**Kick-off: bare frame for a 5-inch FPV racing drone**

Club racers break frames and want a light one that they can fit with their own electronics and repair at the field. We will sell about 500 a year. The aim is a factory cost of 25 dollars.

**It must take**
- Four motors, 38 g each with propeller, with M3 base holes in a cross of 16 x 16 or 16 x 19 mm. Each pulls 16 N.
- 127 mm propellers. Tips stay 8 mm apart and 2 mm clear of the frame. Leave 25 mm between the rear discs for a trailing antenna.
- Control boards up to 38 mm square, stacked 25 mm high, on 30.5 x 30.5 mm M3 or 20 x 20 mm M2 holes.
- A camera 19 mm wide with a 12 mm lens barrel, tilted up 30 to 55 degrees.
- A battery on a 15 mm strap, its lead (two 4 mm wires), and a video transmitter held by cable ties.

Battery, boards and camera weigh 0.3 kg together.

**Limits**
- Bare frame with its fasteners: 70 g at most.
- Bare frame, assembled: within 220 x 210 x 45 mm, to fit the usual padded case.

**Loads**
- Full thrust on all four motors, with no motor mount rising more than 1 mm.
- A 100 N upward knock at any one motor without breakage.

**Use**
- Wet grass, mud and constant vibration. Fasteners must neither rust quickly nor work loose.
- A broken arm is changed with hand tools while the boards stay mounted.
- The frame's own fasteners are ISO metric sizes that any club has in its box.

Materials, processes and suppliers are open.

---

**What the knock and the thrust ask for**

Full thrust is 4 x 16 = 64 N, but the tumble governs: 100 N under one motor. An arm about 80 mm long then sees 8 N m at its root. The 1 mm limit on lift at full thrust is a demand on stiffness, and the 70 g limit stops me from meeting it with bulk. I measure from the middle of the board stack, with x towards the rear.

**Placing four discs**

Neighbouring motors must stand at least 127 + 8 = 135 mm apart. A plus layout then spans 191 mm between opposite motors. With pads reaching 21.5 mm past the axes it is 234 mm long, too much for the case. An X layout fits.

The front motors stand 137 mm apart and the rear ones 158 mm, so the gaps between discs are 10 and 31 mm. The wide rear leaves the antenna lane. Using the wide pair at both ends would save a part number, but the narrow front has a lever of 70.5 mm from screw to motor against 80.7 mm, so the same knock bends its root an eighth less. The price is two kinds of spare.

Fore and aft, the motors stand at x = -83 and 77. The front discs pass 3.0 mm from the front ears of the top plate. Motors 2 mm further aft would leave 1.9 mm, under the limit.

**A box of two plates**

The boards sit between a bottom and a top plate, joined by four posts. The arms lie on the bottom plate. A single plate would be lighter, but it would leave the boards bare and take all the bending alone.

The posts are 20 mm long and stand on the arm nuts, which leaves 20 + 4 + 5 = 29 mm between the plates. A 15 mm post would leave 24 mm, too little for the boards; a 30 mm post would make the frame 46.8 mm high, too tall for the case.

The front posts are 26 mm apart on centres and 5.8 mm thick over their corners, so at least 20.2 mm is clear between them. The lock nuts below are 6.4 mm thick over their corners and leave the camera at least 19.6 mm. The battery hangs under the bottom plate, as the top one carries the transmitter.

**Choosing the sheet**

The four flat pieces weigh about 49 g in carbon-epoxy and the metal parts 13 g. In aluminium the flat pieces would weigh 49 x 2.8 / 1.55 = 89 g, and the frame 102 g. Glass-epoxy, at about 20 GPa, would let a 5 mm rear arm rise 1.2 mm; thick enough to be stiff, it is too heavy.

I choose carbon-epoxy sheet with at least 50 GPa and 550 MPa in bending, on a 0/45/90/-45 core. The arms run at about 43.5 and 47 degrees, and the bridges that join them at 90, so each has fibres within 2 degrees of its length.

**Arms in pairs**

One screw cannot stop a single arm from swinging. Four separate arms would need two screws each, or interlocking roots. I cut each pair as one V with an 8 mm bridge; two screws 26 mm apart then hold it square. A break costs the owner a pair, and a V nests less well in the sheet, but the frame needs only four arm screws.

The rear pair governs. At the screw, about 11.6 mm of width remains beside the hole, so the 100 N knock gives 100 x 80.7 / (11.6 x 5² / 6) = 167 MPa, under a third of the sheet's strength. At the hole's edge the stress can about double, to 334 MPa, still below 550. At full thrust, with a mean width of 11 mm, the arm rises 16 x 80.7³ / (3 x 50,000 x 115) = 0.5 mm. A 4 mm arm would rise almost 1 mm and leave nothing for flex in the body. Making both pairs 6 mm thick would add 7 g.

Each pad has a 6.5 mm hole for the shaft end and three slots that take M3 screws on circles of 16 to 19 mm. The fourth motor screw is left out, so the pad can end close to the shaft hole. Beyond it the pad runs out into a hook.

**The bottom plate as a beam**

The plate is 82 x 38 x 3 mm, with both board patterns and three honeycomb windows. Its weakest section is at the middle window, where about 14 mm of width remains. If the plate alone took the knock, it would see 100 x 84 / (14.1 x 3² / 6) = 400 MPa. A 2 mm plate would see about 890 MPa and break.

The sides draw in to a waist just under 34 mm wide, where the battery strap settles. The rear window lets the lead through and stops at the arms' bridge.

**The top plate as a strut**

When the arms are pushed up, the top plate is squeezed. If it and the posts took the whole knock, the push would be 8,400 N mm / 31 mm = 270 N. At 1.5 mm thick, with 12 mm of full-thickness width at its weakest between the posts, the plate buckles near 340 N over its 70 mm span; at 1 mm it would buckle near 100 N. A round notch in its nose lets the lens tilt up, and small edge notches seat the transmitter's ties.

**Cutting 500 sets**

At 25 dollars a frame, moulds lose: a 5,000-dollar set would add 10 dollars to each frame of the first year. A laser would char the resin, and it cannot cut the top plate's part-depth recesses. All four pieces are drilled and routed from flat sheet with a 2 mm cutter. Every inside corner therefore has a radius above 1 mm, and the dust is drawn off.

**Bought metal**

The posts are stock M3 x 20 aluminium standoffs, hexagonal, 5 mm across flats, and anodised against the wet; turning our own would cost several times more. The screws are ISO 7380 M3, stainless: four of 20 mm for the arms and four of 6 mm for the top. The arm nuts are ISO 10511 lock nuts, stainless too at a slightly higher price, as wet carbon and stainless steel would soon eat the zinc off plated ones.

An arm screw passes 3 mm of plate, 5 mm of arm and 4 mm of nut, and enters its post by 20 - 12 = 8 mm. An 18 mm screw would still enter by 6 mm, but a club's box may lack that length. The top screws enter by 4.5 mm. Medium threadlocker at both post ends resists vibration and still yields to a hex key. With more locked thread below than above, a round post would be likely to turn with its arm screw and loosen at the top; a spanner holds the hexagonal one. The arm screw holes are 3.1 mm, to limit play.

**Wires, assembly and repair**

The frame carries no wiring of its own. The owner ties the motor wires along the arms. Carbon conducts, and a routed edge can chafe through insulation and short the battery, so the rear window needs an edge guard for the lead. The model has none yet.

Assembly goes upwards: long screws up through the bottom plate, arm pairs, lock nuts, posts, top plate, short screws. To change a pair, the owner takes off the battery, disconnects the pair's motors, holds the nuts and posts with spanners, draws two screws from below and slides the pair out. The boards and top plate stay in place.

**Check against the brief**

- Mass: met, about 62 g.
- Size: met, 196 x 185 x 37 mm over hooks and screw heads, within 220 x 210 x 45 mm.
- Propellers: met; 10 mm between tips at the closest, 3.0 mm to the frame, 31 mm at the rear.
- Motors and boards: met; both hole patterns of each fit, with 29 mm of height. The motors sit on three of their four screws, and whether these hold under vibration is to be tested. A 38 mm board clears the rear arms by 3 mm.
- Camera: width met, with at least 26 - 5.8 = 20.2 mm clear between the posts and 26 - 6.4 = 19.6 mm between their nuts. The full tilt range is to be tested with a camera and its holders.
- Battery strap and transmitter: met, by the waist and the tie notches. The waist is 30 mm long and the closest board screws are 20 mm apart, for a 15 mm strap.
- Battery lead: it fits the rear window, 14.4 mm at its widest for 2 x 4 = 8 mm of wire, but a long battery may cover the window from below; to be tested.
- Lift at full thrust: 0.5 mm in the arm alone; the whole frame is to be tested.
- 100 N knock: arms met at 167 MPa. The plate figures leave out the twist from a knock on one side, and the posts are not worked out, so the assembled frame is to be tested.
- Wet and vibration: to be tested, with stainless screws and nuts, anodised posts and threadlocker.
- Arm change: to be tested, for whether the spanners reach with the boards in place and the posts stay tight at the top.
- ISO fasteners: met, all M3, with screws of 6 and 20 mm.
- Cost: not costed; quotes for sheet, routing and metal parts must be added up against the 25 dollars before release. Flat routed parts, no moulds and stock posts serve it.

Weak spots: the frame's lowest natural frequencies are estimated near 100 and 155 Hz, either side of the rotors' 135 Hz in hover, and must be measured. A hard crash can still break an arm. The battery under the plate meets the ground first, and a crushed lithium pack can burn. It needs a stiff tray beneath it, held by the strap. That need is missed, and the model has no tray: its outline and its hold on the strap have to be worked out, and drop tests must settle the thickness, within the 70 - 62 = 8 g that the mass limit leaves for tray and edge guard.

Release waits for the tray, the edge guard, the cost sum and every test and measurement named above.

design.py (build123d, millimetres) builds the pieces and their assembly, and ends with product, the parts list, where each made piece names the folder of its shop programs. Its other words: bodies: what moves as one, the first standing still; joins: how the copies of a body hold; joints: a tree, each at 0 in the pose drawn; order: each copy with the way it comes from, and how far; carries: the load of its use; yearly: how many are made in a year; spec: the ratings, loads, sizes and flows of such a product; tools: tool points with their payload.

FILE: design.py
"""Bare frame of a 5-inch FPV racing quadcopter. The front is at -x; the origin lies under the middle of the board stack."""
from math import cos, radians, sin, tan

from build123d import *


# All four plates are routed from bought-in carbon sheet. Their sections suit no softer or weaker laminate.
SHEET = "carbon-epoxy sheet, matt 3K twill faces on a 0/45/90/-45 core"
SHEET_GPA, SHEET_MPA = 50, 550  # least modulus and strength in bending, on the supplier's certificate
SHOP_GRADE = "phenolic laminate"

# Fasteners: ISO 7380 M3 button-head screws, ISO 10511 M3 lock nuts
THREAD_D, PITCH = 3, 0.5
HEAD_D, HEAD_H, HEAD_RIM, HEAD_FLAT_D, HEAD_DOME_R = 5.7, 1.65, 0.25, 2.5, 2.9
SOCKET_AF, SOCKET_DEPTH, TIP_CHAMFER = 2, 1.1, 0.35
TOP_SCREW_L = 6  # 4.5 into the post
ARM_SCREW_L = 20  # through plate, arm and nut, and 8 into the post
NUT_AF, NUT_HEX_H, NUT_H, NUT_CROWN_D, NUT_CROWN_R = 5.5, 2.4, 4, 5.2, 0.4
M3_HOLE, M2_HOLE = 3.2, 2.2  # ISO 273, fine
ARM_SCREW_HOLE = 3.1  # close, so that the arms have little play
LEAD_IN = 0.3  # chamfer at the mouths that the frame's screws enter

# Posts: bought hexagonal aluminium standoffs, M3 x 20; a spanner holds them while the arm screws turn
FRONT_POST_X, REAR_POST_X, POST_Y = -39.5, 30.5, 13
POSTS = [(x, side * POST_Y) for x in (FRONT_POST_X, REAR_POST_X) for side in (1, -1)]
POST_AF, POST_L, POST_CHAMFER = 5, 20, 0.2
POST_BORE = THREAD_D  # threaded right through

# Arms, cut in pairs as one V on two screws. Origin midway between the screws, x away from the stack. A corner is (x, y, radius).
ARM_T = 5
BRIDGE_W = 8  # on the centre line
FRONT_PAIR = dict(motor=(43.5, 68.5), pad_angle=6, bridge_x=0, heel=(-8, 16.5, 5))
REAR_PAIR = dict(motor=(46.5, 79), pad_angle=8.5, bridge_x=-0.5, heel=(-9, 17, 5))
CROTCH_Y, CROTCH_R = 11.5, 23  # the bridge's outer edge sweeps into the shank
INSTEP_Y, INSTEP_R = 5, 20  # its inner edge sweeps into the heel
# Motor pad, about the motor's axis, x along the row of two slots
PAD = [
    (10.5, -6.5, 55),  # back of the hook
    (20.5, 10, 2.5), (15.5, 12, 2.5),  # tip
    (11, 3.5, 9),  # throat
    (3.5, 4, 6), (0, 5.5, 5), (-3.5, 4.5, 6),  # swell round the shaft hole
    (-13.5, 4, 3.5), (-13, -1.5, 6),  # shoulder
    (-8.5, -12, 12),  # neck
]
SHAFT_HOLE = 6.5
MOTOR_CIRCLES = (16, 19)  # the 16 x 16 and 16 x 19 M3 bases of 22xx and 23xx motors
SLOT_ANGLES = (0, 180, 270)

# Bottom plate
BOTTOM_T, BOTTOM_HALF_W = 3, 19
FLANK_X, FLANK_R, BOTTOM_WAIST_Y, BOTTOM_WAIST_R = 15, 20, 15.5, 50
END_MIDDLE, END_R, END_CORNER, END_CORNER_R = 3, 50, 7, 4  # the ends, beyond the posts and under the arms
STACKS = ((30.5, M3_HOLE), (20, M2_HOLE))  # flight controller patterns 30.5 x 30.5 M3 and 20 x 20 M2
# A window is a cluster of overlapping hexagons: x of the first, the way it grows, and (column, row) of each
WINDOW_AF, WINDOW_COLUMN, WINDOW_ROW, WINDOW_R = 9.2, 4.1, 2.6, 1.5
WINDOWS = [
    (-23, -1, [(0, 0), (1, 1), (2, 0), (2, 2)]),
    (-7.3, 1, [(0, 0), (1, 1), (2, 0), (2, 2), (3, 1)]),
    (19.8, 1, [(0, 0), (1, 1)]),
]
WINDOW_END_X = REAR_POST_X + REAR_PAIR["bridge_x"] - BRIDGE_W / 2  # the rear window stops at the arms' bridge

# Top plate
TOP_T, TOP_WAIST_Y, EAR_R = 1.5, 8.3, 2.8
NOSE = [(-31.5, 5.5, 7), (-45.5, 10, 1.5), (-45, POST_Y + EAR_R, 4.5), (-33, POST_Y + EAR_R, 15), (-14.5, TOP_WAIST_Y, 25)]  # camera notch and front ear
TAIL_OUTER_ANGLE, TAIL_INNER_ANGLE, TAIL_R = 32, 45, 30  # edges of the rear ear
# Honeycomb: (column, row) of each cell, on both sides of the centre line
CELL_AF, CELL_R = 6, 1.3
CELL_COLUMN, CELL_ROW = CELL_AF * cos(radians(30)), CELL_AF / 2
WINDOW_CELLS = [(-4, 0), (-5, 1)]
TAIL_CELLS = [(4, 0), (5, 1)]
RECESS_CELLS, RECESS_DEPTH = [(-5, 5), (-4, 4), (-3, 3), (-1, 3), (1, 3), (3, 3)], 0.7
NOTCH_COLUMNS, NOTCH_Y = (-1, 1), 7  # seats for cable ties

# Heights of the undersides; the frame stands on the heads of its arm screws
BOTTOM_Z = HEAD_H
ARM_Z = BOTTOM_Z + BOTTOM_T
NUT_Z = ARM_Z + ARM_T
POST_Z = NUT_Z + NUT_H
TOP_Z = POST_Z + POST_L


def rounded(corners):
    """The face inside corners (x, y, radius)."""
    with BuildSketch(mode=Mode.PRIVATE) as sketch:
        with BuildLine():
            FilletPolyline([c[:2] for c in corners], radius=[c[2] for c in corners], close=True)
        make_face()
    face = sketch.face()
    return face if face.normal_at().Z > 0 else -face


def both_sides(points):
    """The points, then their mirror images across the centre line in reverse order."""
    return [*points, *[(x, -y, *rest) for x, y, *rest in reversed(points) if y]]


def honeycomb(centres, across_flats, radius, end_x=None):
    """Hexagons about the centres and their mirror images, merged, cut off at end_x, and rounded at every corner."""
    with BuildSketch(mode=Mode.PRIVATE) as sketch:
        with Locations(both_sides(centres)):
            RegularPolygon(across_flats / 2, 6, major_radius=False)
        if end_x is not None:
            split(bisect_by=Plane.YZ.offset(end_x), keep=Keep.BOTTOM)
        fillet(sketch.vertices(), radius)
    return sketch.sketch


def cell_centres(cells):
    return [(column * CELL_COLUMN, row * CELL_ROW) for column, row in cells]


def pad_place(pair, side=1):
    x, y = pair["motor"]
    return Location((x, side * y), side * pair["pad_angle"])


def pair_outline(pair):
    inner, outer = pair["bridge_x"] - BRIDGE_W / 2, pair["bridge_x"] + BRIDGE_W / 2
    placed = [((pad_place(pair) * Pos(x, y)).position, r) for x, y, r in PAD]
    pad = [(p.X, p.Y, r) for p, r in placed]
    return rounded(both_sides([(outer, CROTCH_Y, CROTCH_R), *pad, pair["heel"], (inner, INSTEP_Y, INSTEP_R)]))


def motor_slots(pair, side):
    small, large = MOTOR_CIRCLES
    with BuildSketch(mode=Mode.PRIVATE) as sketch:
        with Locations([pad_place(pair, side) * Rot(Z=side * angle) * Pos((small + large) / 4, 0) for angle in SLOT_ANGLES]):
            SlotCenterToCenter((large - small) / 2, M3_HOLE)
    return sketch.sketch


def hole_rims(part, d):
    return part.edges().filter_by(GeomType.CIRCLE).filter_by(lambda e: e.is_closed and abs(e.radius - d / 2) < 0.001)


def make_arm_pair(pair):
    with BuildPart() as part:
        extrude(pair_outline(pair), ARM_T)
        for side in (1, -1):
            extrude(motor_slots(pair, side), ARM_T, mode=Mode.SUBTRACT)
        with Locations(both_sides([pair["motor"]])):
            Hole(SHAFT_HOLE / 2)
        with Locations(both_sides([(0, POST_Y)])):
            Hole(ARM_SCREW_HOLE / 2)
        chamfer(hole_rims(part, ARM_SCREW_HOLE).group_by(Axis.Z)[0], LEAD_IN)
    return part.part


def make_front_arm_pair():
    return make_arm_pair(FRONT_PAIR)


def make_rear_arm_pair():
    return make_arm_pair(REAR_PAIR)


def bottom_outline():
    return rounded(both_sides([
        (FRONT_POST_X - END_MIDDLE, 0, END_R), (FRONT_POST_X - END_CORNER, BOTTOM_HALF_W, END_CORNER_R),
        (-FLANK_X, BOTTOM_HALF_W, FLANK_R), (0, BOTTOM_WAIST_Y, BOTTOM_WAIST_R), (FLANK_X, BOTTOM_HALF_W, FLANK_R),
        (REAR_POST_X + END_CORNER, BOTTOM_HALF_W, END_CORNER_R), (REAR_POST_X + END_MIDDLE, 0, END_R),
    ]))


def window_centres():
    return [(x + way * column * WINDOW_COLUMN, row * WINDOW_ROW) for x, way, cells in WINDOWS for column, row in cells]


def bottom_windows():
    return honeycomb(window_centres(), WINDOW_AF, WINDOW_R, WINDOW_END_X)


def make_bottom_plate():
    with BuildPart() as part:
        extrude(bottom_outline(), BOTTOM_T)
        extrude(bottom_windows(), BOTTOM_T, mode=Mode.SUBTRACT)
        for pitch, d in STACKS:
            with GridLocations(pitch, pitch, 2, 2):
                Hole(d / 2)
        with Locations(POSTS):
            Hole(ARM_SCREW_HOLE / 2)
        chamfer(hole_rims(part, ARM_SCREW_HOLE).group_by(Axis.Z)[0], LEAD_IN)
    return part.part


def top_outline():
    # The rear ear's two edges are tangent to a circle about its screw
    outer, inner = radians(TAIL_OUTER_ANGLE), radians(TAIL_INNER_ANGLE)
    reach = EAR_R / sin((inner - outer) / 2)
    x, y = REAR_POST_X + reach * cos((inner + outer) / 2), POST_Y + reach * sin((inner + outer) / 2)
    tail = [(x - (y - TOP_WAIST_Y) / tan(outer), TOP_WAIST_Y, TAIL_R), (x, y, EAR_R), (x - y / tan(inner), 0, 0)]
    notches = [(column * CELL_COLUMN, NOTCH_Y + CELL_AF / 2) for column in NOTCH_COLUMNS]
    with BuildSketch(mode=Mode.PRIVATE) as sketch:
        add(rounded(both_sides(NOSE + tail)))
        add(honeycomb(cell_centres(TAIL_CELLS) + notches, CELL_AF, CELL_R), mode=Mode.SUBTRACT)
    return sketch.face()


def top_window():
    return honeycomb(cell_centres(WINDOW_CELLS), CELL_AF, CELL_R)


def top_recesses():
    return honeycomb(cell_centres(RECESS_CELLS), CELL_AF, CELL_R)


def make_top_plate():
    with BuildPart() as part:
        extrude(top_outline(), TOP_T)
        extrude(top_window(), TOP_T, mode=Mode.SUBTRACT)
        extrude(Pos(Z=TOP_T) * top_recesses(), -RECESS_DEPTH, mode=Mode.SUBTRACT)
        with Locations(POSTS):
            Hole(M3_HOLE / 2)
        chamfer(hole_rims(part, M3_HOLE).group_by(Axis.Z)[-1], LEAD_IN)
    return part.part


def make_post():
    with BuildPart() as part:
        with BuildSketch():
            RegularPolygon(POST_AF / 2, 6, major_radius=False)
        extrude(amount=POST_L)
        chamfer(part.edges().filter_by(Axis.Z, reverse=True), POST_CHAMFER)
        Hole(POST_BORE / 2)
        chamfer(hole_rims(part, POST_BORE), LEAD_IN)
    return part.part


def make_screw(length):
    r = THREAD_D / 2
    with BuildPart() as part:
        with BuildSketch(Plane.XZ):
            with BuildLine():
                Polyline((HEAD_FLAT_D / 2, HEAD_H), (0, HEAD_H), (0, -length), (r - TIP_CHAMFER, -length), (r, TIP_CHAMFER - length), (r, 0), (HEAD_D / 2, 0), (HEAD_D / 2, HEAD_RIM))
                RadiusArc((HEAD_FLAT_D / 2, HEAD_H), (HEAD_D / 2, HEAD_RIM), HEAD_DOME_R)
            make_face()
        revolve(axis=Axis.Z)
        with BuildSketch(Plane.XY.offset(HEAD_H)):
            RegularPolygon(SOCKET_AF / 2, 6, major_radius=False)
        extrude(amount=-SOCKET_DEPTH, mode=Mode.SUBTRACT)
    return part.part


def make_lock_nut():
    r, flat, crown = THREAD_D / 2, NUT_AF / 2, NUT_CROWN_D / 2
    corner = flat + PITCH
    bevel = PITCH * tan(radians(30))
    with BuildPart() as part:
        with BuildSketch(Plane.XZ) as section:
            Polygon((r, 0), (flat, 0), (corner, bevel), (corner, NUT_HEX_H - bevel), (flat, NUT_HEX_H), (crown, NUT_HEX_H), (crown, NUT_H), (r, NUT_H), align=None)
            fillet(section.vertices().group_by(Axis.Y)[-1].sort_by(Axis.X)[-1], NUT_CROWN_R)
        revolve(axis=Axis.Z)
        with BuildSketch():
            RegularPolygon(flat, 6, major_radius=False)
        extrude(amount=NUT_H, mode=Mode.INTERSECT)
    return part.part


if __name__ == "__main__":
    post, nut = make_post(), make_lock_nut()
    arm_screw, top_screw = make_screw(ARM_SCREW_L), make_screw(TOP_SCREW_L)
    assembly = Compound(children=[
        Location((0, 0, BOTTOM_Z)) * make_bottom_plate(),  # Bottom plate-1
        Location((FRONT_POST_X, 0, ARM_Z), (0, 0, 180)) * make_front_arm_pair(),  # Front arm pair-1
        Location((REAR_POST_X, 0, ARM_Z)) * make_rear_arm_pair(),  # Rear arm pair-1
        *[Location((x, y, BOTTOM_Z), (180, 0, 0)) * arm_screw for x, y in POSTS],  # Arm screw
        *[Location((x, y, NUT_Z)) * nut for x, y in POSTS],  # Lock nut
        *[Location((x, y, POST_Z)) * post for x, y in POSTS],  # Post
        Location((0, 0, TOP_Z)) * make_top_plate(),  # Top plate-1
        *[Location((x, y, TOP_Z + TOP_T)) * top_screw for x, y in POSTS],  # Top screw
    ])

CARBON = "#3f423f plastic"  # matt carbon twill
THRUST_N = 16  # of one 2207 motor at full throttle
KNOCK_N = 100  # on one motor pad in a tumble: 20 times the craft's weight
FRAME_G = 62
MOTOR_KG, BODY_KG = 0.038, 0.3  # a motor with its propeller; battery, boards and camera
UP, DOWN = [0, 0, 1], [0, 0, -1]
POST_THREADS = [{"male": False, "d": THREAD_D, "pitch": PITCH, "from": [0, 0, 0], "to": [0, 0, POST_L]}]
MOTORS = [
    (name, [post_x + way * x, y, NUT_Z])
    for name, pair, post_x, way in (("Front arm pair-1", FRONT_PAIR, FRONT_POST_X, -1), ("Rear arm pair-1", REAR_PAIR, REAR_POST_X, 1))
    for x, y in both_sides([pair["motor"]])
]
# At full throttle the body's load presses on the bottom plate with its share of the thrust
BODY_N = round(len(MOTORS) * THRUST_N * BODY_KG / (BODY_KG + len(MOTORS) * MOTOR_KG + FRAME_G / 1000))


def sheet_order(thickness):
    return f"{thickness:g} mm {SHEET}; {SHEET_GPA} GPa and {SHEET_MPA} MPa in bending at least"


def plate(folder, thickness):
    return {"folder": folder, "stock": sheet_order(thickness), "material": SHOP_GRADE, "finish": CARBON}


def four(name):
    return [f"{name}-{n}" for n in range(1, len(POSTS) + 1)]


# The frame is sold bare: it has no moving axis, drive, board or cable. The owner adds them at the pads and stack holes.
product = {
    "name": "FPV racing drone frame, 5 inch",
    "yearly": 500,
    "pieces": {
        "Bottom plate": plate("bottom_plate", BOTTOM_T),
        "Front arm pair": plate("front_arm_pair", ARM_T),
        "Rear arm pair": plate("rear_arm_pair", ARM_T),
        "Top plate": plate("top_plate", TOP_T),
        "Post": {
            "bought": f"aluminium hexagonal spacer M{THREAD_D} x {POST_L}, threaded, {POST_AF} across flats, red anodised",
            "material": "aluminium 6061-T6", "finish": "#c8201c anodised", "grams": 0.86, "threads": POST_THREADS,
        },
        "Arm screw": {"bought": f"ISO7380 M3x{ARM_SCREW_L}", "finish": "stainless steel"},
        "Top screw": {"bought": f"ISO7380 M3x{TOP_SCREW_L}", "finish": "stainless steel"},
        "Lock nut": {"bought": "ISO10511 M3", "finish": "stainless steel"},
    },
    "bodies": {"frame": ["Bottom plate-1"]},
    # Medium threadlocker in both ends of each post, against vibration; a hex key undoes it
    "joins": [[screw, post, "glue"] for kind in ("Arm screw", "Top screw") for screw, post in zip(four(kind), four("Post"))],
    "joints": [],
    "order": [
        {"put": ["Bottom plate-1"]},
        {"put": four("Arm screw"), "from": DOWN, "travel": 25},
        {"put": ["Front arm pair-1", "Rear arm pair-1"], "from": UP, "travel": 25},
        {"put": four("Lock nut"), "from": UP, "travel": 20},
        {"put": four("Post"), "from": UP, "travel": 20},
        {"put": ["Top plate-1"], "from": UP, "travel": 20},
        {"put": four("Top screw"), "from": UP, "travel": 15},
    ],
    "tools": [{"on": "Bottom plate-1", "at": [0, 0, ARM_Z], "payload_kg": BODY_KG}, *[{"on": name, "at": at, "payload_kg": MOTOR_KG} for name, at in MOTORS]],
    "carries": [{"on": ["Bottom plate-1"], "newtons": BODY_N}],
    "spec": {
        "size": [196, 185, 37],
        "grams": FRAME_G,
        "mates": [["Bottom plate-1", f"holes {pitch}"] for pitch, d in STACKS],
        "loads": [
            *[{"on": name, "newtons": THRUST_N, "way": UP, "at": at} for name, at in MOTORS],
            *[{"on": name, "newtons": KNOCK_N, "way": UP, "at": at} for name, at in MOTORS[::2]],
        ],
    },
}
